Cleaning contractors and hospital, office and station staff need large hard floors washed at night, on several storeys, when nobody is free to walk behind a machine. They want a driverless scrubber-dryer: it wets the floor, scrubs it, picks the dirty water up and leaves the floor safe to walk on. It rides passenger lifts alone, and goes back to a base station for power, water and emptying. The station will be designed to suit it.

People will be about. They will lean on the machine, tread on its low parts and step in front of it. It must stop when touched, and before a stair.

Dealers install and repair it with ordinary hand tools. Cleaners change the parts that wear on the floor, and empty the dirt trap, without tools. Suction and drain hoses must be the 38 mm size that dealers stock. The machine works indoors, wet, with mild detergents.

The maker builds floor-cleaning machines in small batches. Hard moulds are possible only for pieces up to about 250 mm across, and a few fitters do the assembly by hand.

| Need | Target or limit |
|---|---|
| Volume | 300 a year |
| Clean water / dirty water | 72 / 45 litres |
| Scrubbed width | at least 450 mm |
| Travel speed | at least 0.9 m/s |
| Electrical system | 24 V class, 1,600 W at work |
| Work per charge at that power | at least 1.5 h |
| Lift to ride in | door 900 mm clear; car 1,100 wide, 1,400 deep |
| Height | at most 1,350 mm |
| Mass without water | at most 140 kg |
| Floors | ramps to 1:12; door sills to 10 mm, crossed without scrubbing |
| Stop functions | ISO 13849-1, category 3 |

**Design reasoning**

## The full machine on a ramp

The worst load is a robot refilled at the dock but not emptied. I budget 110 kg dry, but the piece-by-piece estimate is about 122 kg, so I size for that: 122 + 72 + 45 = 239 kg, or 2,345 N. On a 1:12 ramp with 2% rolling resistance it needs 2,345 × (0.083 + 0.02) = 242 N of push.

## Turning, and leaving a lift

Two driven wheels with a front castor turn the machine about its own axle. The alternative is one steered drive wheel in the nose. A 220 mm wheel sweeps a radius of at least 110 mm there, while a 100 mm castor with 30 mm trail sweeps 80. The nearer brush leaves 84, so the castor wins.

The nose reaches about 750 mm ahead of the axle, so the robot cannot turn round in an 1,100 mm car. It backs out slowly, watched by a rear camera.

## Two discs behind the castor

One 506 mm disc would scrub the width. To clear the castor its rear edge would lie 18 mm ahead of the axle, among the squeegee's pivots. Moving the castor forward instead adds about 245 mm, and leaves only some 110 mm of the lift's depth.

Two 255 mm discs nest behind the castor, one on each side of the centreline. They stand 251 mm apart across and 48 mm apart fore and aft. Their centres are therefore 255.5 mm apart: the discs just clear each other, yet their tracks overlap by 4 mm.

Four parallel links keep the deck level. Its weight and two springs press about 245 N on the floor. With friction of 0.5 at a mean radius of 95 mm, each brush needs 122 × 0.5 × 0.095 = 5.8 Nm, against 11 Nm rated. Raising the deck takes about 150 N of weight plus 126 N from the springs, against the actuator's 750 N.

## Water low, dirt high

The tanks are stacked, clean water below and dirty above, with the battery in a bay between them. Swapping them would put 27 kg more water 445 mm higher, and raise the full machine's centre of gravity by 27 × 445 / 239 = 50 mm. The high recovery tank also drains by gravity. Its floor falls 1.5° to a sump.

If the hose blocks, the fan may pull 12 kPa. On the 462 × 340 mm front wall that is 1.9 kN, so the floor and end walls have ribs 20 mm deep.

## Drying in a turn

On a left turn of 1 m radius the right brush's outer edge runs at √(1,125.5² + 438²) + 127.5 = 1,335 mm. A squeegee only as wide as the brushes, held straight, would end at about 1,264 and leave some 70 mm wet. The rear rail therefore spans 825 mm, and end rollers bring the machine to 840. The squeegee swings 25° each way and rocks 3°, so that both ends stay on the floor.

This leaves 30 mm a side in a 900 mm door. For now the rollers fend off the frame. Once the squeegee's ends have their safety edges, these will meet the frame first, and a touch will stop the robot in the doorway, so its steering must be shown to keep within those 30 mm.

## A raised squeegee gets trodden on

At the lift rod the raised tool asks about 450 N: two springs of 183 N at 87 mm and some 22 Nm of weight, over a 119 mm lever. The self-locking actuator gives 750 N. A rigid rod would pass a footstep straight into the arm.

So the rod lifts through a preloaded spring of 4 mm wire and 20 coils. It gives 27.3 N/mm × 19 mm = 520 N. It lifts the tool firmly and yields when someone treads on it. Its 14 mm of travel lets the blade reach the floor.

## Wheels

Each wheel needs 121 N × 0.11 m = 13.3 Nm on the ramp, against 22 Nm rated and 50 peak. At 95 rpm the speed is 1.09 m/s. If one wheel carried half the full machine, its 20 mm shaft would see 1,170 N × 30 mm / 640 mm³ = 55 MPa where the keyway starts. The notch about doubles that, before torque and shocks, so the fatigue life is to be worked out. The castor is rated for 150 kg, more than half the full machine.

## Stopping for people and stairs

Near obstacles and in reverse the robot drives at 0.2 m/s. On a dry floor it then stops in 3 mm to switch, 14 mm of reaction and 10 mm of braking: 27 mm. The front safety edge gives 28, which is a thin margin, and too little on a wet floor, level or ramp. The wet stop below, 490 mm with 76 of reaction, means braking at 1.4 m/s², so 0.2 m/s takes 3 + 14 + 14 = 31 mm. It must drop to 0.15: 3 + 11 + 8 = 22 mm. A 1:12 slope takes 0.8 of the braking. On a ramp the speed therefore drops to 0.1: 3 + 7 + 8 = 18 mm. At full speed the edge comes too late, so a safety-rated laser scanner must do the slowing through the safety controller; its cost and its room in the nose are to be worked out. The motor driver must have safe inputs for low speed and for both directions, and the safety controller outputs to match; the choice of driver and the wiring are to be worked out. Drop sensors look 640 mm ahead of the tyres and 667 ahead of the castor; a wet stop from full speed is estimated at 490. Down a ramp it would take over 1,000, so there the robot keeps to 0.7 m/s: 49 + 408 = 457 mm.

A category 3 controller reads both contacts of the stop button. The button cuts all six drives and closes the wheel brakes. A touch or a missing floor ahead stops the wheels, then allows only a slow reverse.

## What 300 a year allows

- **Tanks and handle:** rotomoulded HDPE. This needs even walls and generous radii. Brass inserts sit in blind bosses, so no screw pierces a wall. Wide holes or slots take up the mouldings' scatter.
- **Covers:** thermoformed ABS, mostly 3 mm, with draft and rounded edges. Injection tools this size are beyond the maker.
- **Frame and deck:** laser-cut, folded and welded S235, powder coated. The rails that carry the drives are 6 mm, the pan 3 mm, the side cheeks 1.5 mm.
- **Squeegee head and swing arm:** welded stainless 304, because they live in detergent. The cradle and yoke are coated S235.
- **Small pieces:** the debris basket and float cage are injection moulded in PP; the wheel hubs are sand-cast A356 with rubber moulded on.

Motors, actuators, brushes, castors, fan, pump, battery, sensors, computer, motor driver and safety controller are bought. The power and control boards are made to our own layout.

## Power, cables and hoses

The battery is 25.6 V × 120 Ah = 3,072 Wh. Brushes and fan draw 3 × 14 A × 25.6 V = 1,075 W. The wheels on the ramp take 242 N × 1.09 m/s = 264 W, or about 380 W at 70% efficiency, and controls about 100 W. The total is near 1,560 W.

Main cables are 16 mm² for up to 78 A, with a 100 A main fuse. Slack loops cross the deck's travel. The nose has a long lead, so its shell can stand on the floor while it is plugged in. The fan's wet exhaust runs by hose to below the pan, past the electrics.

## Building and servicing

The welded frame takes castor and squeegee lift first, then the clean tank, deck, drives, electrics and recovery tank. Covers, battery, lid and squeegee follow.

Brushes hold by magnets and tip off when the rim is pressed. Star knobs release the squeegee and thumb nuts its blades. Hex screws in the brush skirts would need a key, so knurled screws and thumb nuts hold them; fingers reach both once the brushes are off. The nuts clear the brushes by 2 mm. Each small wheel of the squeegee turns on a ball-lock pin. Pulled out, the pin frees the wheel and leaves the castor's height as it was set. The debris basket lifts out under a hatch with four knobs. The clean-water strainer still needs a spanner.

A battery change is dealer work: drain the recovery tank, then remove the left panel and battery door, 12 screws in all. That is the price of a door that also ties and props the upper tank.

## Check against the brief

- **Water, 72 / 45 litres:** the level switches are placed for these volumes; to be tested by filling.
- **Scrubbed width:** met, 506 mm straight ahead. On left turns of about 2 m radius the two tracks part by some 0.5 mm, which the bristles' spread should cover; to be tested.
- **Dry floor:** to be tested. In a turn on the spot the brushes reach 583 mm from the axle's middle and the squeegee less than 480, so the robot never scrubs while it does that. Narrowed by 80 mm for its safety edges, the squeegee would also fall short in a 1 m left turn: trailing 310 mm behind a pivot that runs at 1,002, it reaches √(1,002² − 310²) + 372 = 1,325 mm, against the brush's 1,335. The robot therefore scrubs no turn tighter than 1.5 m, where the two reach 1,841 and 1,811.
- **Speed:** met on the level on rated motor speed, 1.09 m/s; missed down a ramp, where the drop sensors allow only 0.7. For 0.9 they must look more than 63 + 675 = 738 mm ahead.
- **24 V class:** met, 25.6 V. **1,600 W:** about 1,560 W on the ramp before squeegee drag; to be tested. That leaves 40 W, or 26 N of drag; with more, the robot must climb more slowly.
- **Work per charge:** met on rated capacity, 3,072 / 1,600 = 1.9 h. Aged to 80% it gives 1.54, so the age for replacement is to be set.
- **Lift:** met with the squeegee centred, 840 mm wide and about 1,047 long with the tools raised, or 1,087 with a safety edge behind. Swung to its stop the squeegee reaches 473 mm to one side, more than half the door, so the centring springs and the steering are to be tested there.
- **Height:** met, about 1,200 mm.
- **Mass:** met, about 122 kg of 140 by estimate, before scanner and added edges, though over my own 110 kg budget.
- **Ramp:** met for wheel torque; wet grip to be tested.
- **Sill:** with the squeegee centred, the raised blades clear 34 mm at their ends, or about 13 at the lower end if the squeegee rocks to its stop; the castor's climb is to be tested. Swung fully, the forward end clears only about 13, and rocked as well it touches the floor: the centring springs must prevent that, or a catch be added.
- **Category 3:** the controller is rated for it; the whole chain is to be assessed.
- **Touch and stairs:** missed behind and along the flanks, which have no safety edge; behind there is no drop sensor either, only a camera and a slow reverse. Safety edges must cover the flanks and the squeegee's ends and rear, and drop sensors the floor behind; the safety controller must read them all, and after a trip let the robot go back only the way it came. Two edges 40 mm deep would make the squeegee 840 + 80 = 920 mm wide, too much for the door, so it must be narrowed by as much. Ahead, the safety edge falls 3 mm short at 0.2 m/s on a wet floor. At 0.15 its margin would be 6 mm, and at 0.1 down a wet ramp 10; edge and drop sensors are to be tested.
- **Care without tools:** met for brushes, brush skirts, blades, the squeegee's small wheels and the debris basket. The end rollers wear on door frames, not on the floor, and stay screwed on. Missed for the drive tyres and nose castor, which wear on the floor but need keys: they must get hand-released fixings, or the buyer be asked to leave them to dealers.
- **Leaning and treading:** to be tested, on the raised squeegee first.
- **Dealers' hand tools:** met. A clip on the squeegee lift's plunger would need a small hand press against the spring's 520 N. Instead an M5 screw 25 mm long draws the plunger in. Under its 2 mm washer it still has 25 − 2 − 19 = 4 mm of thread in hand when the spring is slack. Flats on the plunger's head lie between the levers, so that it can't turn with the key.
- **38 mm hoses:** met.
- **Volume:** the processes suit 300 a year; not costed.
- **Wet, mild detergents:** not shown; spray on the electrics, rust on the plated brush hubs and stress cracking of the HDPE are to be tested.
- **Base station, lift calls:** contacts, fill coupling, drain valve and lift radio are drawn or specified; their use is to be tested.

The model below doesn't yet have the laser scanner, the driver's safe inputs for low speed and reverse, the safety edges on flanks and squeegee, the drop sensors behind, those that look farther ahead, the 0.15 m/s limit near obstacles, the narrower squeegee or, unless the buyer leaves them to dealers, hand-released tyres and nose castor. Each of them holds up its release.

design.py (build123d, millimetres) builds the pieces and their assembly, and ends with product, the parts list, where each made piece names the folder of its shop programs. Its other words: bodies: what moves as one, the first standing still; joins: how the copies of a body hold; joints: a tree, each at 0 in the pose drawn; rattles: tumbles in a closed room; stops: copies that meet at the end of a range; loops: pins that close a linkage; rolls: how it runs on the floor; springs: their two ends; cables: drawn only; order: each copy with the way it comes from, and how far; show: about six seconds of the product at work; along: threaded on before the wire is fixed; carries: the load of its use; yearly: how many are made in a year; spec: the ratings, loads, sizes and flows of such a product; drives: what moves each axis; tools: tool points with their payload; harnesses: wires and cables with their ends, holds and runs, cut to length. Part 1 of 5:

FILE: design.py
"""ITR iScrubbot: a driverless scrubber-dryer with two driven wheels, two disc brushes and a trailing squeegee."""

import functools
import math

from build123d import *

# x forward, y left, z up; the origin is on the floor under the drive axle. Deck and squeegee are raised for travel.

UP, DOWN, FORE, AFT, LEFT, RIGHT = (0, 0, 1), (0, 0, -1), (1, 0, 0), (-1, 0, 0), (0, 1, 0), (0, -1, 0)
SIDES = (1, -1)  # left, right

# ---- Covers. Outlines are (x, z) or (x, z, corner radius).
SHELL_WALL = 3
SEAM = 1.5
SKIN_HALF, SKIN_DRAFT, SKIN_SKIRT = 238, 3, 95
# Sections of nose and lid: x, z where the corner leaves the flank; x, z of the crown; corner radius
SKIN_ROWS = [
    (590, 110, 716, 110, 106), (592, 250, 723, 250, 108), (586, 380, 717, 391, 108), (567, 500, 702, 519, 108),
    (544, 620, 682, 646, 108), (510, 760, 654, 790, 107), (478, 890, 620, 925, 106), (452, 980, 576, 1027, 98),
    (428, 1040, 511, 1091, 72), (392, 1088, 428, 1131, 42), (318, 1130, 327, 1157, 19), (210, 1150, 214, 1175, 16),
    (100, 1166, 104, 1191, 16), (-10, 1181, -6, 1206, 16), (-120, 1193, -117, 1218, 16), (-230, 1200, -229, 1225, 16),
]
NOSE_BOTTOM, NOSE_REAR = 149, 517
NOSE_SCREWS = [(478, 220, 1021), (550, 220, 772), (604, 220, 518), (616, 226, 253)]  # y is the seat behind the shell
SCALLOP_R, SCALLOP_FLARE = 28.5, 12  # 20 above its flat
GROOVE = [(662, 192, 8), (762, 172), (762, 258), (662, 244, 8)]  # clears the lidar's scan plane
LIDAR_WINDOW, CAMERA_WINDOW = (92, 56, 212), (92, 26, 626)  # width, height, centre
WINDOW_R = 6
LIDAR_SLIT = (236, 10, 235)  # runs on from the top of the lidar's window
EYE, EYE_D = (617, 111, 808), 22.5
LAMP, LAMP_TURN, LAMP_HOLE = (685, 177, 319), 33, 22.5
PANE, PANE_TILT, PANE_R, PANE_SIZE, PANE_T = (680.6, CAMERA_WINDOW[2]), 9.75, 385, (110, 42), 2  # bonded behind the camera's window
LID_SEAM, LID_SLOPE = (416, 1068), 22
LID_REAR_R, LID_FALL, LID_CROWN_R = 10, 7.7, 2680
LID_PLAN, LID_PLAN_Z, LID_PLAN_DRAFT = [(0, 264, 45), (800, 264)], 1000, 8  # rounds its rear corners
LID_REAR = [(2, 1040), (30, 1200, LID_REAR_R), (90, 1196)]  # the roll of its rear edge, which follows the crown from side to side
BUFFER_X, BUFFER_H, LID_HOLE = 240, 30, 5.5
STAY_ANCHOR, STAY_LOOP, STAY_SAG, STAY_EYE_T, STAY_EYE_L = (305, 203), (105, 92, 1148), (175, 8, 1134), 1.5, 14
# The liner is bonded under the lid, and closes a box from the hinges to both sides
LINER_T, LINER_DRAFT, BOND_LINE, HINGE_BLOCK_T = 2, 20, 0.1, 8
LINER_REAR, LINER_FRONT, LINER_HALF = 42, 283, 208
LINER_KNEE, LINER_FALL, LINER_Z, LINER_TOP = 80, 9, 1140, 1200
LINER_BOX = [(-12, 82, 34), (62, 82, 18), (207, 210, 47), (284, 210, 47)]  # plan at LINER_TOP
# Shims under the hinges and washers over the buffer, from none to twice as many, set the lid to the nose whatever the tanks' height
SHIMS, SHIM_T, BUFFER_WASHERS, HINGE_FLOAT = 5, 1, 4, 6
HINGE_X, HINGE_Y, HINGE_SEAT, LEAF_T = 11, 29, 1175, 3  # the leaves lie under the lid, and the bases under a cap behind it
HINGE_Z, TOWER_Z = HINGE_SEAT + 6, HINGE_SEAT - SHIMS * SHIM_T
HINGE_HOLES = {leaf: [(x, side * HINGE_Y + dy) for side in SIDES for dy in (15, -15)] for leaf, x in (("tank", HINGE_X - 22), ("lid", HINGE_X + 46))}
CAP_SIZE, CAP_WALL, CAP_DRAFT = (46, 140, 18), 2, 12
CAP_SCREWS = [(x, y) for x, y in HINGE_HOLES["tank"] if abs(y) > HINGE_Y]
ARCH_OUTER = [(594, 408), (420, 1116, 150), (24, 1178, 30)]
ARCH_INNER = [(492, 408), (355, 1046, 115), (22, 1095, 60)]
ARCH_TAIL = [(-16, 1167, 24), (-28, 1079, 14)]
TRIM_Y, TRIM_T, TRIM_DRAFT, TRIM_EDGE_R, CHANNEL_R = 232, 2, 5, 7, 4.5
# The band's crown, as (distance outward from the light strip, y, radius): it rises from the side panel, and rolls down to lid and nose
TRIM_CROWN = [(-80, 240), (-30, 251, 200), (10, 251, 70), (50, 231)]
STRIP_PATH, STRIP_BEND, STRIP_W, STRIP_T, STRIP_FLOOR = [(553, 426), (396, 1085), (30, 1141)], 135, 16, 10, 241
STRIP_LEAD_HOLE = 12
TRIM_SCREW_STEPS, TRIM_SEAT = (0.046, 0.348, 0.578, 0.99), 236  # in dips under the light strip
TRIM_HOLES = (5.5, 5.5, 5.5, 6.5)  # the last screw goes into a tank
GRIP_X, GRIP_DEPTH = (296, 228), 16  # a notch in the left trim lets fingers under the lid
PANEL_OUTLINE = [(-149, 326, 30), (-150, 540, 900), (-108, 1050, 20), (22, 1092, 58), (353, 1043, 113), (494, 385, 150), (494, 318, 20), (250, 312, 2000)]
PANEL_CROWN, PANEL_RADIUS, PANEL_Y, PANEL_SEAT = (170, 255, 690), 12000, 234, 241
PANEL_SCREWS = {"cheek": [(398, 696), (466, 358)], "clean": [(152, 358), (-108, 701), (-100, 368)], "recovery": [(-78, 1032), (113, 1050), (308, 997)]}
WIDE_HOLE, WASHER_T, NYLON_T = 10, 2, 1.2  # under a large steel or nylon washer, an M5 screw's hole takes up the mouldings' scatter
DIMPLE_R = 10
# The sill is the dark flank under each side panel; it runs from the tail over the wheel and down to the bumper, and up to the trim's foot
SILL_EDGE = [(-150, 254, 22), (-54, 252, 14), (-40, 229, 16), (292, 232, 60), (400, 180, 260), (515, 150, 10)]
SILL_TOP = [(515, 406, 8), (497, 406, 8), (497, 315, 23), (250, 309, 2000), (-150, 323, 10)]
SILL_FLANGE = [(515, 176, 10), (536, 186, 8), (536, 406, 4), (482, 406, 4), (482, 347, 12), (-128, 347, 8), (-150, 323, 14)]  # behind nose and panel
SILL_CROWN, SILL_T, SILL_EDGE_R = (200, 246, 300), 2.5, 6
SILL_DIMPLE = (289, 281)
SILL_SCREWS = {"clean": [SILL_DIMPLE, (-40, 337)], "cheek": [(430, 337), (525, 200)]}  # the other three are in its flange
BUMPER_PATH = [(524, 223), (699, 220, 90), (712, 0, 500), (699, -220, 90), (524, -223)]  # plan of the band's middle
BUMPER_Z, BUMPER_H, BUMPER_DEPTH, BAND_T = 121, 26, 40, 2

# ---- Frame
PAN_Z, PAN_T, PAN_REAR, PAN_LIP = 255, 3, -148, 205
FRAME_HALF, CHEEK_T = 216, 1.5
PLATE_T, RAIL_T = 4, 6
RAIL_Y, HANGER_Y, LUG_Y = 184, 46, 10.5  # inner faces
GUSSET_X, CROSS_X = -58, 70
FLOOR_Z, WEB_X = 128, 535
BRIDGE_Z, BRIDGE_T = 413, 2.5
STANDOFF_D, CLINCH_D = 7.1, {4: 5.4, 5: 6.4}
# A collar round each standoff gives its cover a wide seat
COLLAR_D, COLLARS = 16, {"Nose collar": 4, "Chin collar": 10, "Sill collar": 15, "Trim collar": 20, "Panel collar": 25}  # the standoff's length
REAR_LAMP_Y, REAR_LAMP_Z, CONTACT_Y = 160, 227, 85

# ---- Wheels
WHEEL_R, WHEEL_W, WHEEL_Y, RIM_R = 110, 70, 228, 90
HUB_HALF, HUB_FACE, HUB_PARTING, SPOKES = 33, 18, 15, 5
DRIVE_SHOULDER, DRIVE_END = WHEEL_Y - HUB_HALF - RAIL_Y, WHEEL_Y + HUB_FACE - RAIL_Y - 1
SHAFT_D, KEY_W, WHEEL_KEY_L, BRUSH_KEY_L = 20, 6, 40, 20  # DIN 6885 keys on a 20 shaft
KEYWAY_TO = SHAFT_D / 2 + 2.8
DRIVE_BOLTS = [(x, z) for x in (-36, 36) for z in (-36, 36)]
CASTOR_X, CASTOR_TRAIL, CASTOR_R = 608, 30, 50
CASTOR_BOLTS = [(CASTOR_X + x, y) for x in (-30, 30) for y in (-42, 42)]

# ---- Brush deck, raised
DECK_X, BRUSH_D = 430, 255
BRUSH_X, BRUSH_OVERLAP = (390, 438), 4  # the left brush trails the right, so that their tracks overlap
LINK_L, LINK_T, LINK_ANGLE = 160, 5, 9
LINK_PIVOTS = [(200, 130), (200, 200)]
DECK_LIFT, BRUSH_WEAR = 50, 15
PRESSURE_SPRING_Y = 16
DECK_Z, DECK_T = 116, 3
DECK_EDGE = [(303, 266), (527, 266), (574, 166)]  # plan of the flanges' outer faces
SKIRT_Z, SKIRT_H, SKIRT_T, STRAP_H, STRAP_T = 84, 64, 4, 20, 1.5
SKIRT_SCREW_STEPS = [(0, 30), (0, 115), (0, 196), (1, 30), (1, 92)]  # flange, distance along it
SKIRT_FLOAT, SLEEVE_D, SLEEVE_FLANGE_T = 15, 8, 1.5  # the skirts ride up in slots as the brushes wear
SLEEVE_L = SKIRT_T + DECK_T + 0.5
BRUSH_BOLT_R, BRUSH_HUB_FLATS, BRUSH_HUB_H, BRUSH_SHOULDER = 46, 46, 27, 6
HUB_NOSE_D, HUB_NOSE_ANGLE, SOCKET_PLAY = 38, 35, 1  # the cone guides a brush on, and lets it tip off when its rim is pressed
BRUSH_END = BRUSH_SHOULDER + BRUSH_HUB_H - 1
DECK_ROD_Z, ACTUATOR_L = 158, 225
DECK_RISE = 15  # with new brushes the deck still rides over a sill this high
TROUGH_R = 70  # each nozzle drips into a trough in its brush
PIN_D, PIN_HOLE, BUSH_D = 9.95, 10.2, 12
LINK_Y = HANGER_Y + PLATE_T + 1.5  # a bush's flange, and 0.5 for welding and coating
LONG_GRIP, SHORT_GRIP = 2 * (LINK_Y + LINK_T) + 0.6, 2 * (LUG_Y + PLATE_T) + 1

# ---- Squeegee, in its working place on the floor
SQUEEGEE_X, SQUEEGEE_R, SQUEEGEE_SPAN = -250, 800, 30  # middle of the arc; its half angle
ARC_X = SQUEEGEE_X + SQUEEGEE_R
CHANNEL_HALF, SQUEEGEE_Z, SQUEEGEE_T = 25, 56, 2.5
# Radius and half angle of the front (-1) and rear (1) rail: they meet at their ends, which shuts the suction channel
RAIL_ARCS = {-1: (1220, 19.4), 1: (SQUEEGEE_R + CHANNEL_HALF, SQUEEGEE_SPAN)}
BLADE_T, BLADE_RAIL_T, BLADE_STRAP_T, BLADE_STUD_Z, BLADE_STUD_L = 3, 5, 2.5, 36, 15
BLADE_STUD_STEPS = (-0.9, -0.54, -0.18, 0.18, 0.54, 0.9)  # of the half angle
STRAP_SLOT = 13  # lets a strap pass over its fanned studs
BLADE_SET = 3  # the blades bend until the trail castors, set this much higher, carry the squeegee
ROLLER_D, ROLLER_H, ROLLER_BORE, ROLLER_Y = 60, 15.6, 8.2, 390
ROLLER_X = ARC_X - math.sqrt(SQUEEGEE_R ** 2 - ROLLER_Y ** 2)
TRAIL_WHEEL, TRAIL_WHEEL_R = (-252, 300), 17
TRAIL_EAR_R, TRAIL_EAR_FLARE, TRAIL_EAR_FLANK, TRAIL_EAR_ROOT_R = 15, 40, 85, 20  # the castors' ears widen to the rear rail
KNOB = (-195, 62)
HOSE_BORE, HOSE_D, STUB_H = 38, 45, 45  # 38 mm scrubber hose
STUB_DROP = 38  # the stub's mouth works 15 above the floor
CUFF_BORE, CUFF_GRIP, CUFF_L = 36, 30, 12
CRADLE_PIVOT, SQUEEGEE_LIFT = (145, 110), 6.5
KINGPIN_X, KINGPIN_D, SWING = 60, 16, 25
KINGPIN_PROUD = 6.5  # each kingpin stands out of the arm's back for a 5 fillet weld all round
CRADLE_Z, BOSS_H, BOSS_D, BOSS_BORE = SQUEEGEE_Z + LINK_T + 1, 54, 28, 18
ARM_T, ARM_HALF = 6, 42
ARM_Z = SQUEEGEE_Z + LINK_T - ARM_T
STOP_X = 100  # ahead of the kingpin, where the arm carries no load
ROCK_X, ROCK_Z, ROCK, ROCK_STOP_Y = -112, 92, 3, 27  # the squeegee rocks on a second kingpin, and so lies on the floor at both ends
YOKE_X = ROCK_X - ARM_T - 1
SPRING_X, SPRING_Y, SPRING_Z, POST_NECK = (8, -92), 34, 77, 5  # the coils swing over the cradle's rear edge
HANGER_POST, LEVER_POST = (82, 196), (168, 200)  # the springs between them press the squeegee down
LEVER_PIN, LIFT_ANCHOR_X, ROD_EYE_D = (117, 226), -120, 22
LEVER_FLOAT = 8  # each way; it is 29 at the rear blade, where a 1:12 ramp asks 23
# The rod lifts through a plunger, preloaded with 520 N against the 450 N that the raised squeegee asks; a foot presses that to the floor with 150 N
RELIEF_WIRE, RELIEF_D, RELIEF_COILS, RELIEF_FREE, RELIEF_L, RELIEF_TRAVEL = 4, 20, 20, 136, 117, 14
PIN_HEAD_T = 3
RELIEF_HEAD_D = 26  # before its two flats are cut
RELIEF_X = LEVER_PIN[0] + ROD_EYE_D / 2 + PIN_HEAD_T

# ---- Tanks
TANK_WALL, TANK_R, TANK_HALF, TANK_FRONT = 5, 15, 231, 335
TANK_SPLIT, FLOOR_FALL = 765, 1.5  # the recovery tank's floor falls aft to its sump
SUMP_FRONT, SUMP_HALF, SUMP_Z, SUMP_PLAY = -75, 85, 718, 6
TANK_REAR, TANK_KNEE, TANK_LEAN = -156, 540, 4.3
BAY_REAR, BAY_SIDE, BAY_Z, BAY_DRAFT = -39, -90, 530, 2  # open to the left, where the battery slides out
BATTERY_PLAY, BATTERY_W, BATTERY_H = 3, 312, 212
BATTERY_ENDS = (BAY_SIDE + BATTERY_PLAY + BATTERY_W, BAY_SIDE + BATTERY_PLAY)
PAD_AT, PAD_T = (200, 600), 8
DOOR_X, DOOR_LOW = (110, 270), 490  # its screws
CABLE_WAY_Y, LEDGE_Y = -100, -165
FLUTE_X, FLUTE_Z = (30, 205), (840, 900, 960)
RIB_R, RIB_DEPTH, RIB_EDGE = 25, 20, 8
FLOOR_RIB_Y, CLEAN_RIB_Y, CLEAN_RIB_TOP = (CABLE_WAY_Y, 0, -CABLE_WAY_Y), 90, 475  # they run out at one end, to leave their moulds
CLEAN_PARTING = CLEAN_RIB_TOP + 35
FRONT_RIB_Y, REAR_RIBS = (-175, 55, 175), [(-143, 815, 1095), (-38, 930, 1080), (38, 930, 1080), (143, 815, 1000)]  # y, from z, to z
HATCH, HATCH_X, HATCH_Z = (150, 340), 206, 1105
HATCH_T, GASKET_T, GASKET_GAP = 8, 6, 4  # foam is squeezed by a third
HATCH_KNOBS = [(u * 101, v * 120) for u in SIDES for v in SIDES]
TANK_BOLTS, TANK_BOLT_SLOT = [(x, side * 150) for x in (-112, 300) for side in SIDES], (3, 10)  # slots take up the moulding's scatter
TIE_X = (-88, 270)
TIE_HOLES = {tank: [(u * 13, v) for u in SIDES] for tank, v in (("clean", -26), ("recovery", 30))}
BAR_SCREWS, BAR_T = [(-150, 650), (150, 490)], 4  # y, z
FAN_Y, FAN_Z, FAN_BOLT_R = -60, 965, 84
FAN_OUTLET, SILENCER_L = (-50, -100, 44), 90
EXHAUST, EXHAUST_END, EXHAUST_BEND = (365, -95), (268, 140), 45  # x, y of its fall; x, z of its mouth under the pan
AIR_PATH, AIR_BORE = [(0, 0), (-38, 0), (-38, 112), (-112, 112), (-112, 80)], 34
FLOAT_D, CAGE_DEPTH = 36, 70
CAGE_BORE = [(20.9, 8), (20.2, 3), (20.1, 0.8), (20.9, 0), (20.85, -3.2), (19.8, -3.2), (18.8, 2 - CAGE_DEPTH), (0, 2 - CAGE_DEPTH)]
BASKET_Y, BASKET_W, BASKET_DEPTH = 124.5, 90, 95
BASKET_KEYS, KEY_NOTCH = [(1, 16), (1, -16), (-1, -16)], 10  # end, y: two ahead and one behind, so that it seats one way only
FILTER_AT, FILTER_DROP = (250, -201), 5
FILTER_OUTLET, FILTER_LEG, FILTER_SLANT, FILTER_ROLL = (84, -5, -38), 74, 42, 22  # its leg slants down, ahead and outward
SPANNER_NOTCH = (84, 24)  # in the rail, behind the strainer's nipple
# The drip tray roofs the electrics from the tank's front edge to beyond the lid's seam
TRAY_Z, TRAY_FALL, TRAY_DEPTH = HATCH_Z - TANK_R, 15, 30
TRAY_RIM = [(0, 226, 16), (106, 226, 60), (150, 196, 100), (212, 92, 40)]
TRAY_SCREWS, TRAY_HOLE = [(y, TRAY_Z - 14) for y in (-186, -62, 62, 186)], 8
TRAY_SEAL_T, TRAY_GAP = 3, 2
TRAY_DRAIN, TRAY_DRAIN_D, TRAY_DRAIN_TURN = (184, 60), 20, 115
G_HALF, PORT_HOLE, PORT_FLANGE, PORT_SEAT = 21, 26, 30, 2.5  # weld-in bosses with a G1/2 thread
OVERFLOW_AT, OVERFLOW_D, OVERFLOW_WALL, OVERFLOW_Z = (135, -203), 20, 2, (230, 730)
LEVEL_SWITCHES = {"empty": ("clean", 0, 300), "full": ("recovery", 115, 995), "brim": ("clean", -198, 708)}  # tank, y, z
# On the rear wall: y, z and the hole
REAR_PORTS = {"filler": (180, 690, 50), "dock inlet": (-20, 420, 21), "drain": (-45, SUMP_Z + 38, 38), "dock drain": (45, SUMP_Z + 38, 33), "inlet": (144, 1078, 46)}
INLET_RUN, INLET_OUT, INLET_DROP, INLET_BEND = 240, 110, 156, 76
INLET_SCREWS, INLET_SEAT, INLET_FLANGE_T = [(0, 38), (-24, -29), (24, -29)], 2.5, 4  # the flange squeezes the grommet's lip from 3
HOSE_HOLDERS = {"recovery": (-196, 960), "clean": (REAR_PORTS["inlet"][0], 640)}
HOLDER_T, TUBE_WALL = 4, 1.5
HOSE_GRIP = HOSE_D - 2  # holders squeeze their hoses
# The handle is one hollow moulding: its horns carry the tank's shoulders on, and rise into the grip. Outlines are (up or across, out from the tank, radius)
HANDLE_Z, HANDLE_Y, HORN_W, HANDLE_REACH, HANDLE_D = 1150, 205.7, 50, 142, 34
HANDLE_WALL, HANDLE_R, HORN_TAIL = 4, 16, 22
HORN_TOP = [(4, 0), (4, 12, 25), (30, 48, 45), (30, HANDLE_REACH)]
HORN_UNDER = [(-4, HANDLE_REACH), (-4, HORN_TAIL, 60), (-164, HORN_TAIL, 18), (-164, 0)]
HANDLE_BEND, HORN_TAPER = 58, 5
HANDLE_BOLTS, HANDLE_SLEEVE_D = [(side * HANDLE_Y, up) for side in SIDES for up in (-76, -134)], 12
CONSOLE_Z, CONSOLE_TILT, CONSOLE_DEPTH = 1005, 14, 72
CONSOLE_FLANGE = (222, 258, 14)
CONSOLE_SCREWS = [(u, v) for u in (-85, 85) for v in (-118, 118)]
SCREEN_SIZE, SCREEN_CUTOUT, SCREEN_V = (170, 110, 10), (136, 96), 30
SCREEN_SCREWS = [(u * 77, v * 40) for u in SIDES for v in SIDES]
STOP_BUTTON, KEY_SWITCH = (45, -62, 22.5), (-45, -62, 19.5)  # 22 and 19 mm panel holes

# ---- Electrics
PLATE_X, PLATE_LOW, PLATE_HIGH, PLATE_THICK = 473, 445, 900, 2.5
PLATE_SCREWS = [(455, 470), (455, 780)]
CAMERA_X = 632
CAMERA_SCREW_Y = 22.5
REAR_CAMERA_Z, REAR_CAMERA_TILT, REAR_CAMERA_SEAT, REAR_CAMERA_SCREWS = 470, 25, 22, [(30, -15), (-30, -15)]
HOOD_REACH, HOOD_HALF = 44, 62
CABLE_SADDLE = (-85, 610)
CAMERA_BAR_SCREWS = [(552, CAMERA_WINDOW[2]), (576, CAMERA_WINDOW[2])]
LIDAR_X = 652
LIDAR_SCREWS = [(LIDAR_X + 20, side * 20) for side in SIDES]
# One drop sensor looks out of the camera's window onto the castor's track, 667 ahead of it; a stop from full speed on a wet floor takes 490.
# Two more look through the nose's floor, just outside the tyres' tracks and 640 ahead of them.
LEAD_SENSOR, LEAD_DIP = (649, 662), 48
DROP_SENSOR, DROP_DIP, DROP_BRACKET_T = (640, 168, 148), 55, 2
PUMP_X = 404
PUMP_SCREWS, PUMP_INLET = [(PUMP_X, 540), (PUMP_X, 610)], (PUMP_X - 20, -198, 476)
# Units on the electrics plate: centre y, z; width, height, depth
UNITS = {"fuses": (45, 860, 110, 50, 36), "contactor": (155, 860, 66, 44, 48), "driver": (0, 500, 190, 80, 36), "computer": (-110, 840, 160, 110, 46),
         "safety": (-174, 735, 64, 88, 40)}
# Boards: centre y, z; width, height
BOARDS = {"power": (105, 660, 170, 110), "control": (-105, 620, 160, 110)}
# The nets of the control board's sockets, from pin 1; no two have the same size, and the power board's J7 is the other end of J2
SOCKETS = {
    "J1": ["+24V", "", "TEST_A", "STOP_A", "TEST_B", "STOP_B", "RUN", "COIL", "TEST_A", "MIRROR", "AUX", "DRAIN", "FULL", "GND", "BRIM", "GND", "CANH", "CANL"],
    "J2": ["PWM_R", "PWM_L", "PWM_FAN", "AMPS_R", "AMPS_L", "AMPS_FAN", "BUS", "GND", "GND", "GND", "AUX", "AUX"],
    "J3": ["+24V", "GND", "CANH", "CANL"],
    "J4": ["CANH", "CANL", "GND", "STO_A", "AHEAD", "STO_B"],
    "J5": ["DECK_A", "DECK_B", "LIFT_A", "LIFT_B", "+24V", "LAMPS", "+24V", "LAMPS", "AUX", "PUMP", "AUX", "VALVE", "EMPTY", "GND"],
    "J6": ["EDGE_A", "EDGE_B", "SENSORS", "GND", "DROP_L", "SENSORS", "GND", "DROP_R", "SENSORS", "GND", "DROP_C", "+24V", "STRIPS", "+24V", "STRIPS", ""],
    "J7": ["+12V", "GND", "SONAR_L", "+12V", "GND", "SONAR_R", "+24V", "LAMPS", "+24V", "LAMPS"],
    "J8": ["+24V", "GND", "EDGE_A", "EDGE_B", "TEST_A", "STOP_A", "TEST_B", "STOP_B", "MIRROR", "RUN",
           "GND", "SENSORS", "ALIVE", "DROP_L", "DROP_R", "DROP_C", "STO_A", "AHEAD", "STO_B", ""],
}
BOARD_STUDS = {"J1": (62, 38), "J2": (-62, 34), "J3": (-48, -37), "J8": (-70, -37)}
DRIVER_STUDS = {"J3": (57, 27), "J8": (35, 27)}  # by the power board's stud that feeds each
BOARD_STANDOFF, BOARD_T, STUD_HEIGHT = 12, 1.6, 8
STUD_PITCH = {"fuses": 60, "contactor": 24}
PLATE_GROMMETS, GROMMET_HOLE = [(30, 775), (112, 775), (-115, 722), (-127, 520)], 40
BATTERY_SOCKET, CHARGE_SOCKET, BMS_SOCKET = ((TANK_FRONT + 3, y, z) for y, z in ((155, 705), (160, 595), (170, 650)))


# ---------------------------------------------------------------- Sketching and placing
def polar(radius, angle):
    return radius * math.cos(math.radians(angle)), radius * math.sin(math.radians(angle))


def at(point, axis=UP, across=None):
    """A place whose z points along axis."""
    return Plane(origin=point, x_dir=across, z_dir=axis).location


def flank(y):
    """The plane at y in which side views are drawn (u = x, v = z); it looks toward -y."""
    return Plane.XZ.offset(-y)


def outline(corners, radius=0):
    """A flat face through corners (u, v) or (u, v, radius)."""
    with BuildSketch(mode=Mode.PRIVATE) as sketch:
        points = [tuple(c[:2]) for c in corners]
        turn = sum(a[0] * b[1] - a[1] * b[0] for a, b in zip(points, points[1:] + points[:1]))
        Polygon(*(points if turn > 0 else points[::-1]), align=None)
        for corner in corners:
            if r := (corner[2] if len(corner) > 2 else radius):
                fillet(sketch.vertices().sort_by_distance((*corner[:2], 0))[0], r)
    return sketch.sketch_local.face()


def mirrored(half):
    """A plan outline from its left half."""
    return [*half, *((x, -y, *r) for x, y, *r in half[::-1] if y)]


def parallel(path, distance, radius=0):
    """The path moved to its left by distance, with the radius of each corner following."""
    ways = [(Vector(b[:2]) - Vector(a[:2])).normalized() for a, b in zip(path, path[1:])]
    moved = []
    for corner, before, after in zip(path, ways[:1] + ways, ways + ways[-1:]):
        point = Vector(corner[:2]) + Vector(UP).cross(before + after) * (distance / (1 + before.dot(after)))
        turn = before.cross(after).Z
        r = (corner[2] if len(corner) > 2 else radius) - math.copysign(1, turn) * distance
        moved.append((point.X, point.Y, r if abs(turn) > 1e-6 else 0))
    return moved


def folded(path, thickness, inner=None):
    """The section of a sheet bent along its middle line; the inside radius is one thickness unless given."""
    middle = (inner or thickness) + thickness / 2
    return outline(parallel(path, thickness / 2, middle) + parallel(path, -thickness / 2, middle)[::-1])


def holes(points, d):
    """Round holes in the sketch being drawn."""
    with Locations(*points):
        Circle(d / 2, mode=Mode.SUBTRACT)


def rod(start, axis, d, length, edge=0, mode=Mode.ADD):
    """A cylinder in the part being built, with chamfered ends if edge is given."""
    solid = Solid.make_cylinder(d / 2, length, Plane(origin=start, z_dir=axis))
    add(solid.chamfer(edge, None, solid.edges().filter_by(GeomType.CIRCLE)) if edge else solid, mode=mode)


def bore(start, axis, d, length):
    rod(start, axis, d, length, mode=Mode.SUBTRACT)


def block(x, y, z, radius=0, mode=Mode.ADD):
    """A box between the limits x, y and z in the part being built."""
    solid = Solid.make_box(*(abs(b - a) for a, b in (x, y, z)), Plane((min(x), min(y), min(z))))
    add(solid.fillet(radius, solid.edges()) if radius else solid, mode=mode)


def turned(profile, place=Location(), mode=Mode.ADD):
    """A profile of (radius, z) revolved about z, in the part being built."""
    add(place * Solid.revolve(Plane.XZ * outline(profile), 360, Axis.Z), mode=mode)


def hexagon(flats, low, high, mode=Mode.ADD):
    face = outline([polar(flats / math.sqrt(3), 60 * k) for k in range(6)])
    add(Solid.extrude(Pos(0, 0, low) * face, (0, 0, high - low)), mode=mode)


def pierce(sites, depth):
    """Holes (place, diameter) that go into the part being built, against each place's z."""
    for place, d in sites:
        plane = Plane(place)
        bore(plane.origin + plane.z_dir, -plane.z_dir, d, depth + 1)


def rear_x(z):
    return TANK_REAR + max(z - TANK_KNEE, 0) * math.tan(math.radians(TANK_LEAN))


def split_z(x):
    """The height at which the recovery tank lies on the clean tank."""
    return TANK_SPLIT - (TANK_FRONT - x) * math.tan(math.radians(FLOOR_FALL))


def rear_wall(y, z):
    """A place on the tanks' rear wall: z outward, y up the wall."""
    back, up = polar(1, TANK_LEAN if z > TANK_KNEE else 0)
    return at((rear_x(z), y, z), (-back, 0, up), RIGHT)


def both_flanks(points, y):
    """Places that look outward on the left and the right, for each (x, z)."""
    return [at((x, side * y, z), (0, side, 0), FORE) for side in SIDES for x, z in points]


def lamp_place(side):
    return at((LAMP[0], side * LAMP[1], LAMP[2]), (*polar(1, side * LAMP_TURN), 0), UP)


def on_rail(way, out, step, z=0):
    """A point out from the face of the squeegee's front (way -1) or rear (way 1) rail; step runs from -1 to 1 along it."""
    radius, span = RAIL_ARCS[way]
    back, y = polar(radius + way * out, step * span)
    return Vector(SQUEEGEE_X - way * CHANNEL_HALF + radius - back, y, z)


def arc_band(way, inner, outer, reach=1):
    a, b = ([on_rail(way, out, step) for step in (-reach, 0, reach)] for out in (inner, outer)[::way])
    return Face(Wire([Edge.make_three_point_arc(*a), Edge.make_line(a[2], b[2]), Edge.make_three_point_arc(*b[::-1]), Edge.make_line(b[0], a[0])]))


def blade_sites(way, out=0):
    """Stud places on the front (way -1) or rear (way 1) rail of the squeegee."""
    return [at(on_rail(way, out, step, BLADE_STUD_Z), on_rail(way, 1, step) - on_rail(way, 0, step)) for step in BLADE_STUD_STEPS]


def skirt_sites(side, out=0):
    sites = []
    for flange, distance in SKIRT_SCREW_STEPS:
        a, b = (Vector(x, side * y, SKIRT_Z) for x, y in DECK_EDGE[flange:flange + 2])
        along = (b - a).normalized()
        normal = Vector(UP).cross(along) * side
        sites.append(at(a + along * distance + normal * out, normal))
    return sites


def unit_screws(unit):
    y, z, width, *_ = UNITS[unit]
    return [(y + side * (width / 2 - 6), z) for side in SIDES]


def board_holes(board):
    *_, width, height = BOARDS[board]
    return [(u * (width / 2 - 5), v * (height / 2 - 5)) for u in (-1, 0, 1) for v in SIDES]


def board_place(board):
    return at((PLATE_X - PLATE_THICK + BOARD_STANDOFF, *BOARDS[board][:2]), FORE, LEFT)


def unit_place(unit):
    return at((PLATE_X, *UNITS[unit][:2]), FORE, LEFT)


STRIP_LINE = Wire(FilletPolyline(*STRIP_PATH, radius=STRIP_BEND).edges())
TRIM_SCREWS = [tuple(STRIP_LINE @ step)[:2] for step in TRIM_SCREW_STEPS]
ALL_PANEL_SCREWS = sum(PANEL_SCREWS.values(), [])
TANK_PANEL_SCREWS = PANEL_SCREWS["clean"] + PANEL_SCREWS["recovery"]
LINK_RUN, LINK_RISE = polar(LINK_L, LINK_ANGLE)
DECK_PIVOTS = [(x + LINK_RUN, z + LINK_RISE) for x, z in LINK_PIVOTS]
BRUSH_BOLTS = [polar(BRUSH_BOLT_R, 45 + 90 * k) for k in range(4)]
BRUSHES = [(x, side * (BRUSH_D - BRUSH_OVERLAP) / 2) for x, side in zip(BRUSH_X, SIDES)]
NOZZLES = [(x + u, y + v) for (x, y), (u, v) in zip(BRUSHES, (polar(TROUGH_R, -20), polar(TROUGH_R, 45)))]
DROP_BRACKETS = [Pos(DROP_SENSOR[0], side * DROP_SENSOR[1], DROP_SENSOR[2]) * Rot(0, 0, side * 90) for side in SIDES]
DROP_AIM = Rot(0, 90 + DROP_DIP, 0)
DROP_SENSORS = [place * DROP_AIM for place in DROP_BRACKETS]
LEAD_AIM = Pos(LEAD_SENSOR[0], 0, LEAD_SENSOR[1]) * Rot(0, 90 + LEAD_DIP, 0)
DIAGONAL = Vector(LINK_RUN, 0, DECK_PIVOTS[1][1] - LINK_PIVOTS[0][1])
FAN_BOLTS = [polar(FAN_BOLT_R, 30 + 120 * k) for k in range(3)]
RAISED = Pos(CRADLE_PIVOT[0], 0, CRADLE_PIVOT[1]) * Rot(0, SQUEEGEE_LIFT, 0) * Pos(-CRADLE_PIVOT[0], 0, -CRADLE_PIVOT[1])
CONSOLE = rear_wall(0, CONSOLE_Z)
CONSOLE_FACE = Pos(0, 0, CONSOLE_DEPTH) * Rot(-CONSOLE_TILT, 0, 0)
CONSOLE_GROMMET = at((55, -100, 30), (0, *polar(1, 174)), FORE)
FAN = at((TANK_FRONT, FAN_Y, FAN_Z), FORE, LEFT)
AIR_WAY = Plane.XZ * Wire(FilletPolyline(*AIR_PATH, radius=24).edges())
AIR_PIPE_ENDS = [at((0, 0, 0), FORE), at((AIR_PATH[-1][0], 0, AIR_PATH[-1][1]), DOWN)]
HOLDER_SCREWS = [(0, -20), (0, -60)]
SPLIT_REAR = (rear_x(split_z(TANK_REAR)), split_z(TANK_REAR))
TIES = [at((x, side * TANK_HALF, split_z(x)), (0, side, 0), (-side, 0, 0)) for side, x in ((1, TIE_X[0]), (-1, TIE_X[0]), (-1, TIE_X[1]))]  # the battery's door is the fourth
DOOR_SCREWS = {"clean": [(x, DOOR_LOW) for x in DOOR_X], "recovery": [(x, split_z(TIE_X[1]) + 30) for x in DOOR_X]}
TRAY = Pos(TANK_FRONT + TRAY_GAP, 0, TRAY_Z) * Rot(0, TRAY_FALL, 0)
TRAY_HOLES = [(TRAY.inverse() * at((TANK_FRONT + TRAY_GAP + SHELL_WALL, y, z), FORE), TRAY_HOLE) for y, z in TRAY_SCREWS]
TRAY_HOLES.append((Pos(*TRAY_DRAIN, SHELL_WALL - TRAY_DEPTH), TRAY_DRAIN_D))
LINER_FLOOR = HINGE_SEAT + LEAF_T
BUFFER = Pos(BUFFER_X, 0, LINER_FLOOR - (BUFFER_X - LINER_KNEE) * math.tan(math.radians(LINER_FALL))) * Rot(0, LINER_FALL, 0)
LINER_HOLES = [(at((x, y, LINER_FLOOR), DOWN), 6) for x, y in HINGE_HOLES["lid"]] + [(BUFFER * Rot(180, 0, 0), LID_HOLE)]
HANDLE = rear_wall(0, HANDLE_Z)
REAR_CAMERA = rear_wall(0, REAR_CAMERA_Z)
REAR_CAMERA_FACE = Pos(0, 0, PLATE_THICK / 2) * Rot(REAR_CAMERA_TILT, 0, 0) * Pos(0, REAR_CAMERA_SEAT, PLATE_THICK / 2)
SILENCER = FAN * at(FAN_OUTLET, RIGHT, FORE)

# Heat-set inserts, in blind holes that are drilled into closed bosses of the tanks: tank, thread, places, and how far they stand out
INSERTS = {
    "frame": ("clean", 8, [at((x, y, PAN_Z), DOWN) for x, y in TANK_BOLTS], 0),
    "lower panel": ("clean", 5, both_flanks(PANEL_SCREWS["clean"], TANK_HALF), 0),
    "sill": ("clean", 5, both_flanks(SILL_SCREWS["clean"], TANK_HALF), 0),
    "lower tie": ("clean", 5, [tie * Pos(*p) for tie in TIES for p in TIE_HOLES["clean"]], 0),
    "lower door": ("clean", 5, [at((x, TANK_HALF, z), LEFT) for x, z in DOOR_SCREWS["clean"]], 0),
    "battery bar": ("clean", 5, [at((TANK_FRONT, y, z), FORE) for y, z in BAR_SCREWS], 0),
    "lower holder": ("clean", 5, [rear_wall(*HOSE_HOLDERS["clean"]) * Pos(*p) for p in HOLDER_SCREWS], 0),
    "rear camera": ("clean", 5, [REAR_CAMERA * Pos(*p) for p in REAR_CAMERA_SCREWS], 0),
    "saddle": ("clean", 5, [rear_wall(*CABLE_SADDLE)], 0),
    "upper panel": ("recovery", 5, both_flanks(PANEL_SCREWS["recovery"], TANK_HALF), 0),
    "upper tie": ("recovery", 5, [tie * Pos(*p) for tie in TIES for p in TIE_HOLES["recovery"]], 0),
    "upper door": ("recovery", 5, [at((x, TANK_HALF, z), LEFT) for x, z in DOOR_SCREWS["recovery"]], 0),
    "trim": ("recovery", 5, both_flanks(TRIM_SCREWS[3:], TANK_HALF), 0),
    "upper holder": ("recovery", 5, [rear_wall(*HOSE_HOLDERS["recovery"]) * Pos(*p) for p in HOLDER_SCREWS], 0),
    "fan": ("recovery", 5, [FAN * Pos(*p) for p in FAN_BOLTS], 0),
    "tray": ("recovery", 5, [at((TANK_FRONT, y, z), FORE) for y, z in TRAY_SCREWS], 0),
    "inlet": ("recovery", 5, [rear_wall(*REAR_PORTS["inlet"][:2]) * Pos(*p) for p in INLET_SCREWS], INLET_SEAT),
    "console": ("recovery", 5, [CONSOLE * Pos(*p) for p in CONSOLE_SCREWS], 0),
    "hinge": ("recovery", 5, [at((x, y, TOWER_Z)) for x, y in HINGE_HOLES["tank"]], 0),
    "stay": ("recovery", 5, [at((*STAY_ANCHOR, HATCH_Z))], 0),
    "handle": ("recovery", 8, [HANDLE * Pos(*p) for p in HANDLE_BOLTS], 0),
    "hatch": ("recovery", 8, [at((HATCH_X + u, v, HATCH_Z)) for u, v in HATCH_KNOBS], GASKET_GAP),
}
INSERT_SIZES = {"Insert M5": (8, 12), "Insert M8": (12, 14), "Headed insert M5": (8, 12)}  # its hole's diameter, its length
# Under a wide hole the insert has a head, flush with the wall: the clamped piece bears on it, so that the screw cannot jack the insert out
HEADED_USES = ("lower panel", "upper panel", "sill", "upper tie", "lower door", "upper door", "battery bar")
INSERT_HEAD_D, INSERT_HEAD_T, HEAD_SEAT_D = 14, 1, 15
INSERT_KNURL, INSERT_WELL = 0.4, 1.5  # the knurl is this much wider than the hole, and the hole this much deeper than the insert
CORE_STOCK, BOSS_WALL = 0.5, 5.3  # a pin in the mould cores each boss, and leaves stock for the drill
CORNER_FILL = 1.5  # the melt fills a sharp inside corner
TANK_BOSSES = {tank: [at((TANK_FRONT, y, z), FORE) for owner, y, z in LEVEL_SWITCHES.values() if owner == tank] for tank in ("clean", "recovery")}
TANK_BOSSES["clean"].append(at((*FILTER_AT, PAN_Z), DOWN))
# Plumbing holes of the tanks: place, diameter
TANK_PORTS = {
    "clean": [(at((*OVERFLOW_AT, PAN_Z), DOWN), OVERFLOW_D), *((place, PORT_HOLE) for place in TANK_BOSSES["clean"]),
              *((rear_wall(y, z), d) for y, z, d in REAR_PORTS.values() if z < SUMP_Z)],
    "recovery": [(FAN, 40), *((place, PORT_HOLE) for place in TANK_BOSSES["recovery"]),
                 *((rear_wall(y, z), d) for y, z, d in REAR_PORTS.values() if z > SUMP_Z)],
}
KEY_NOTCHES = [(at((HATCH_X + end * HATCH[0] / 2, BASKET_Y + y, HATCH_Z)), KEY_NOTCH) for end, y in BASKET_KEYS]


# ---------------------------------------------------------------- Covers
def skin_section(row, inset):
    """One smooth curve over a drafted flank, a corner, the crown, a corner and the other flank."""
    x, z, crown_x, crown_z, corner = row
    out = Vector(crown_x - x, 0, crown_z - z)
    half, sag = SKIN_HALF - corner, out.length - corner
    start, end = 2 * math.degrees(math.atan2(sag, half)), 90 - SKIN_DRAFT
    crown = half / math.sin(math.radians(start))
    poles = [(h + sag - crown, y) for h, y in (polar(crown + corner - inset, start * k / 3) for k in range(3))]
    poles += [(h, half + y) for h, y in (polar(corner - inset, start + (end - start) * k / 5) for k in range(6))]
    poles += [(-back, poles[-1][1] + (poles[-1][0] + back) * math.tan(math.radians(SKIN_DRAFT))) for back in (25, SKIN_SKIRT - 30, SKIN_SKIRT)]
    points = [Vector(x, y, z) + out.normalized() * h for h, y in [(h, -y) for h, y in poles[:0:-1]] + poles]
    curve = Edge.make_bspline(points, [0] * 3 + list(range(len(points) - 2)) + [len(points) - 3] * 3, 3)
    return Wire([curve, Edge.make_line(points[-1], points[0])])


@functools.cache
def skin(inset):
    """The body that nose and lid are cut from, inset from its outer face."""
    return Solid.make_loft([skin_section(row, inset) for row in SKIN_ROWS])


def rim(part, recess):
    """The edges along which a recess breaks through the skin."""
    surface = part.faces().filter_by(GeomType.BSPLINE).sort_by(SortBy.AREA)[-1]
    return min(surface.inner_wires(), key=lambda wire: (wire.center() - Vector(recess)).length).edges()


@functools.cache
def scallop(inset):
    """The hollow round a screw of the nose; its flat takes the screw's flange, and it widens toward the front to leave the tool."""
    with BuildPart(mode=Mode.PRIVATE) as hollow:
        r, (run, rise) = SCALLOP_R + 1.4 * inset, polar(260, SCALLOP_FLARE)
        tip = -r / math.sin(math.radians(SCALLOP_FLARE))
        with BuildSketch(Plane.XY.offset(20)):
            add(outline(mirrored([(tip, 0, r), (tip + run, rise)])))
        extrude(amount=-20 - inset, taper=45)
        fillet(hollow.faces().sort_by(Axis.Z)[0].edges().sort_by(Axis.X)[:-1], 5 + inset)
    return hollow.part


@functools.cache
def nose_form(inset):
    """The nose as it is formed: its outer face (inset 0) or its tool (inset = wall)."""
    with BuildPart(mode=Mode.PRIVATE) as form:
        add(skin(inset))
        with BuildSketch(Plane.XZ):
            add(outline(parallel(GROOVE[-1:] + GROOVE + GROOVE[:1], -inset, -inset)[1:-1]))
        extrude(amount=300, both=True, mode=Mode.SUBTRACT)
        fillet(rim(form.part, (GROOVE[0][0], 0, GROOVE[0][1])), 7 - inset)
        for side in SIDES:
            # A cone round each sonar eye, and a flat for each lamp
            eye = (EYE[0] - inset, side * EYE[1], EYE[2])
            turned([(0, 0), (14 + 0.4 * inset, 0), (68 + 0.4 * inset, 56), (0, 56)], at(eye, FORE, DOWN), Mode.SUBTRACT)
            fillet(rim(form.part, eye), 12 - inset)
            turned([(0, -inset), (22, -inset), (52, 10 - inset), (0, 10 - inset)], lamp_place(side), Mode.SUBTRACT)
            # The scallops for the screws run out toward the front
            for x, seat, z in NOSE_SCREWS:
                add(at((x, side * (seat + SHELL_WALL), z), (0, side, 0), FORE) * scallop(inset), mode=Mode.SUBTRACT)
                fillet(rim(form.part, (x, side * seat, z)), 8 - inset)
    return form.part


def seam_line(shift):
    return [(LID_SEAM[0] + run, LID_SEAM[1] + shift + rise) for run, rise in (polar(along, LID_SLOPE) for along in (-60, 400))]


def arch_line(gap):
    """The trim's outer edge, and a gap more."""
    (x, z), bend, (top_x, top_z, _) = ARCH_OUTER
    return parallel([(0, z), (x, z, 8), bend, (top_x, top_z)], -gap)


def make_nose_shell():
    with BuildPart() as nose:
        add(nose_form(0))
        with BuildSketch(Plane.XZ):
            add(outline([(NOSE_REAR, NOSE_BOTTOM, 8), (800, NOSE_BOTTOM), *seam_line(-SEAM)[::-1], (NOSE_REAR, 430)]))
            add(outline(arch_line(SEAM)), mode=Mode.SUBTRACT)
        extrude(amount=300, both=True, mode=Mode.INTERSECT)
        add(nose_form(SHELL_WALL), mode=Mode.SUBTRACT)
        with BuildSketch(Plane.YZ.offset(EYE[0] - 8)):
            for width, height, z in (LIDAR_WINDOW, CAMERA_WINDOW):
                with Locations((0, z)):
                    RectangleRounded(width, height, WINDOW_R)
            with Locations((0, LIDAR_SLIT[2])):
                SlotOverall(*LIDAR_SLIT[:2])
            with Locations(*[(side * EYE[1], EYE[2]) for side in SIDES]):
                Circle(EYE_D / 2)
        extrude(amount=120, mode=Mode.SUBTRACT)
        pierce([(lamp_place(side), LAMP_HOLE) for side in SIDES], 8)
        pierce([(place, 6) for x, seat, z in NOSE_SCREWS for place in both_flanks([(x, z)], seat + SHELL_WALL)], 8)
    return nose.part


def make_camera_pane():  # shuts the camera's window against spray and fingers
    with BuildPart() as pane:
        width, height = PANE_SIZE
        span = math.degrees(width / PANE_R)
        with BuildSketch(Plane.XZ.rotated((0, 0, -span / 2))):
            with Locations((PANE_R - PANE_T / 2, 0)):
                Rectangle(PANE_T, height)
        revolve(axis=Axis.Z, revolution_arc=span)
    return pane.part


@functools.cache
def lid_form(inset):
    """The lid as it is formed, with its rear edge turned down."""
    with BuildPart(mode=Mode.PRIVATE) as form:
        add(skin(inset))
        with BuildSketch(Plane.XY.offset(LID_PLAN_Z)):
            add(inset_outline(mirrored(LID_PLAN)[::-1], inset))
        extrude(amount=210, taper=LID_PLAN_DRAFT, mode=Mode.INTERSECT)
        run, rise = polar(1, -LID_FALL)
        crown = Axis((LID_REAR[1][0] + rise * LID_CROWN_R, 0, LID_REAR[1][1] - run * LID_CROWN_R), (run, 0, rise))
        with BuildSketch(Plane.XZ, mode=Mode.PRIVATE) as behind:
            add(outline([*parallel(LID_REAR, -inset), (LID_REAR[-1][0], 1250), (-20, 1250), (-20, LID_REAR[0][1])]))
        revolve(behind.sketch.face().rotate(crown, -8), crown, 16, mode=Mode.SUBTRACT)
    return form.part


def buffer_seat(washers=BUFFER_WASHERS):
    return BUFFER * Pos(0, 0, -STAY_EYE_T - washers * NYLON_T)


def make_lid():
    with BuildPart() as lid:
        add(lid_form(0))
        with BuildSketch(Plane.XZ):
            add(outline([*seam_line(SEAM), (ARCH_OUTER[2][0], 1250), (ARCH_OUTER[2][0] + 1, 1100)]))
            add(outline(arch_line(SEAM)), mode=Mode.SUBTRACT)
        extrude(amount=300, both=True, mode=Mode.INTERSECT)
        add(lid_form(SHELL_WALL), mode=Mode.SUBTRACT)
    return lid.part


@functools.cache
def liner_form(inset):
    """The liner's box, which widens from the hinges to the lid's full width."""
    with BuildPart(mode=Mode.PRIVATE) as form:
        slant = inset / math.cos(math.radians(LINER_DRAFT))
        with BuildSketch(Plane.XY.offset(LINER_TOP)):
            add(inset_outline(mirrored(LINER_BOX)[::-1], slant))
        extrude(amount=LINER_Z - LINER_TOP, taper=LINER_DRAFT)
        run, rise = polar(220, -LINER_FALL)
        floor = parallel([(-20, LINER_FLOOR), (LINER_KNEE, LINER_FLOOR, 30), (LINER_KNEE + run, LINER_FLOOR + rise)], inset)
        with BuildSketch(Plane.XZ):
            add(outline([*floor, (300, LINER_Z - 5), (-20, LINER_Z - 5)]))
        extrude(amount=300, both=True, mode=Mode.SUBTRACT)
        fillet([e for e in sharp_edges(form) if e.center().Z < LINER_FLOOR + inset + 1], 6 - inset)
    return form.part


def make_lid_liner():
    with BuildPart() as liner:
        block((LINER_REAR, LINER_FRONT), (-LINER_HALF, LINER_HALF), (LINER_Z, LINER_TOP + 10))
        add(skin(SHELL_WALL + BOND_LINE), mode=Mode.INTERSECT)
        add(skin(SHELL_WALL + BOND_LINE + LINER_T) - liner_form(0), mode=Mode.SUBTRACT)
        add(liner_form(LINER_T), mode=Mode.SUBTRACT)
        pierce(LINER_HOLES, LINER_T)
    return liner.part


def make_hinge_block():  # bonded into the liner from wall to wall, and tapped for the hinges
    with BuildPart() as plate:
        with BuildSketch(Plane.XY.offset(LINER_FLOOR + LINER_T)):
            add(outline(mirrored([(LINER_REAR, 68), (LINER_KNEE - 4, 68)]), 4))
            holes(HINGE_HOLES["lid"], 5)
        extrude(amount=HINGE_BLOCK_T)
    return plate.part


def cap_form(inset):
    length, width, height = CAP_SIZE
    with BuildPart(mode=Mode.PRIVATE) as form:
        with BuildSketch(Plane((HINGE_X + 2, 0, HINGE_SEAT))):
            RectangleRounded(2 * (length - inset), width - 2 * inset, 16 - inset)
        extrude(amount=height - inset, taper=CAP_DRAFT)
        fillet(form.faces().sort_by(Axis.Z)[-1].edges(), LID_REAR_R - inset)
        split(bisect_by=Plane.YZ.offset(HINGE_X + 2), keep=Keep.BOTTOM)
    return form.part

def make_hinge_cap():
    """The dark cap at the middle of the lid's rear edge; the hinges' outer screws hold it, sunk in two wells."""
    with BuildPart() as cap:
        add(cap_form(0))
        add(cap_form(CAP_WALL), mode=Mode.SUBTRACT)
        for x, y in CAP_SCREWS:
            rod((x, y, HINGE_SEAT + LEAF_T), UP, 14.5, CAP_SIZE[2] - LEAF_T - 1)
        with Locations(*[(x, y, HINGE_SEAT + CAP_SIZE[2]) for x, y in CAP_SCREWS]):
            CounterBoreHole(2.75, 5.25, CAP_SIZE[2] - LEAF_T - CAP_WALL)
    return cap.part


def make_hinge_shim():  # slips in under the loosened hinges
    with BuildPart() as shim:
        with BuildSketch():
            with Locations((HINGE_HOLES["tank"][0][0], 0)):
                RectangleRounded(22, 4 * HINGE_Y, 2)
            for x, y in HINGE_HOLES["tank"]:
                SlotCenterPoint((x + 12, y), (x, y), 6, mode=Mode.SUBTRACT)
        extrude(amount=SHIM_T)
    return shim.part


@functools.cache
def tray_form(inset):  # its draft equals its fall, so that its rear wall lies flat on the tank
    with BuildPart(mode=Mode.PRIVATE) as form:
        with BuildSketch(Plane.XY.offset(8)):
            add(outline(mirrored(TRAY_RIM)))
            offset(amount=(8 * math.sin(math.radians(TRAY_FALL)) - inset) / math.cos(math.radians(TRAY_FALL)))
        extrude(amount=inset - TRAY_DEPTH - 8, taper=TRAY_FALL)
        fillet(form.faces().sort_by(Axis.Z)[0].edges(), 7 - inset)
    return form.part


def make_drip_tray():
    with BuildPart() as tray:
        add(tray_form(0))
        split(bisect_by=Plane.XY, keep=Keep.BOTTOM)
        add(tray_form(SHELL_WALL), mode=Mode.SUBTRACT)
        pierce(TRAY_HOLES, SHELL_WALL + 1)
    return tray.part


def make_tray_seal():  # closed-cell foam, squeezed by a third
    with BuildPart() as seal:
        with BuildSketch(Plane.YZ.offset(TANK_FRONT + TRAY_GAP)):
            with Locations((0, TRAY_SCREWS[0][1])):
                RectangleRounded(2 * (TRAY_RIM[0][1] - TRAY_RIM[0][2]), 22, 2)
            holes(TRAY_SCREWS, TRAY_HOLE)
        extrude(amount=-TRAY_SEAL_T)
    return seal.part


@functools.cache
def panel_form(inset):
    """The right side panel as it is formed: a crowned face with a turned edge and a dimple at each screw."""
    with BuildPart(mode=Mode.PRIVATE) as form:
        with BuildSketch(flank(-PANEL_Y + 6)):
            add(outline(PANEL_OUTLINE))
            offset(amount=0.5 - inset)
        extrude(amount=36, taper=5)
        x, y, z = PANEL_CROWN
        with Locations((x, PANEL_RADIUS - y, z)):
            Sphere(PANEL_RADIUS - inset, mode=Mode.INTERSECT)
        fillet(form.faces().filter_by(GeomType.SPHERE).edges(), 8 - inset)
        for place in both_flanks(ALL_PANEL_SCREWS, PANEL_SEAT + SHELL_WALL - inset)[len(ALL_PANEL_SCREWS):]:
            turned([(0, 0), (DIMPLE_R + 0.45 * inset, 0), (DIMPLE_R + 12 + 0.45 * inset, 14), (0, 14)], place, Mode.SUBTRACT)
    return form.part


def panel_holes(side):
    return [(at((x, side * (PANEL_SEAT + SHELL_WALL), z), (0, side, 0)), WIDE_HOLE) for x, z in ALL_PANEL_SCREWS]


@functools.cache
def make_right_panel():
    with BuildPart() as panel:
        add(panel_form(0))
        split(bisect_by=flank(-PANEL_Y))
        add(panel_form(SHELL_WALL), mode=Mode.SUBTRACT)
        pierce(panel_holes(-1), 6)
    return panel.part


def make_left_panel():
    return mirror(make_right_panel(), Plane.XZ)


def strip_face(width):
    return Face(STRIP_LINE.offset_2d(width / 2))


def trim_outline(side):
    bend, top = (Vector(corner[:2]) for corner in ARCH_OUTER[1:])
    edge = lambda x, depth: (x, bend.Y + (top - bend).Y * (x - bend.X) / (top - bend).X - depth, 14)
    front, rear = GRIP_X
    grip = [edge(front + 8, 0), edge(front - 14, GRIP_DEPTH), edge(rear, GRIP_DEPTH), edge(rear - 16, 0)] if side > 0 else []
    return outline([ARCH_OUTER[0], ARCH_OUTER[1], *grip, ARCH_OUTER[2], *ARCH_TAIL, *ARCH_INNER[::-1]], 8)


def trim_crown(inset):
    """The band's section, swept along the light strip and on past both its ends."""
    foot, bend, top = (Vector(point) for point in STRIP_PATH)
    ends = [end + (end - bend).normalized() * 90 for end in (foot, top)]
    with BuildPart(mode=Mode.PRIVATE) as crown:
        with BuildLine() as path:
            FilletPolyline(ends[0], bend, ends[1], radius=STRIP_BEND)
        along = Vector(bend.X - foot.X, 0, bend.Y - foot.Y).normalized()
        with BuildSketch(Plane((ends[0].X, 0, ends[0].Y), x_dir=Vector(LEFT).cross(along), z_dir=-along)):
            face = parallel(TRIM_CROWN, -inset)
            add(outline([*face, (face[-1][0], FRAME_HALF), (face[0][0], FRAME_HALF)]))
        sweep(path=Plane.XZ * path.wire())
    return crown.part


def strip_channel(inset):
    """The light strip's channel; its floor dips at each screw."""
    seat, dip = inset - TRIM_SEAT - TRIM_T, STRIP_FLOOR - TRIM_SEAT - TRIM_T
    with BuildPart(mode=Mode.PRIVATE) as floor:
        with BuildSketch(flank(seat + 1)):
            add(strip_face(3 * STRIP_W))
        extrude(amount=dip + 1)
        for x, z in TRIM_SCREWS:
            turned([(0, 0), (7, 0), (15, dip), (0, dip)], at((x, seat, z), RIGHT), Mode.SUBTRACT)
    with BuildPart(mode=Mode.PRIVATE) as channel:
        with BuildSketch(flank(seat + 1)):
            add(strip_face(STRIP_W - 0.5 + 2 * inset))
        extrude(amount=18, taper=-2)
        add(floor.part, mode=Mode.SUBTRACT)
    return channel.part


@functools.cache
def trim_form(side, inset):
    """The trim of either side as it is formed, standing on the right: a crowned band with a turned edge and a channel for the light strip."""
    with BuildPart(mode=Mode.PRIVATE) as form:
        with BuildSketch(flank(-TRIM_Y + 4)):
            add(trim_outline(side))
            offset(amount=0.35 - inset)
        extrude(amount=28, taper=TRIM_DRAFT)
        add(trim_crown(inset), mode=Mode.INTERSECT)
        fillet([e for e in sharp_edges(form) if e.center().Y < -TRIM_Y], TRIM_EDGE_R - inset)
        add(strip_channel(inset), mode=Mode.SUBTRACT)
        fillet([e for e in sharp_edges(form) if e.center().Y < inset - STRIP_FLOOR - 1], CHANNEL_R - inset)
    return form.part


def trim_holes(side):
    sites = [(point, TRIM_SEAT + TRIM_T, d) for point, d in zip(TRIM_SCREWS, TRIM_HOLES)] + [(STRIP_PATH[0], STRIP_FLOOR, STRIP_LEAD_HOLE)]
    return [(at((x, side * y, z), (0, side, 0)), d) for (x, z), y, d in sites]


def arch(side):
    with BuildPart() as trim:
        add(trim_form(side, 0))
        split(bisect_by=flank(-TRIM_Y))
        add(trim_form(side, TRIM_T), mode=Mode.SUBTRACT)
        pierce(trim_holes(-1), TRIM_T + 1)
    return trim.part


def make_right_trim():
    return arch(-1)


def make_left_trim():
    return mirror(arch(1), Plane.XZ)
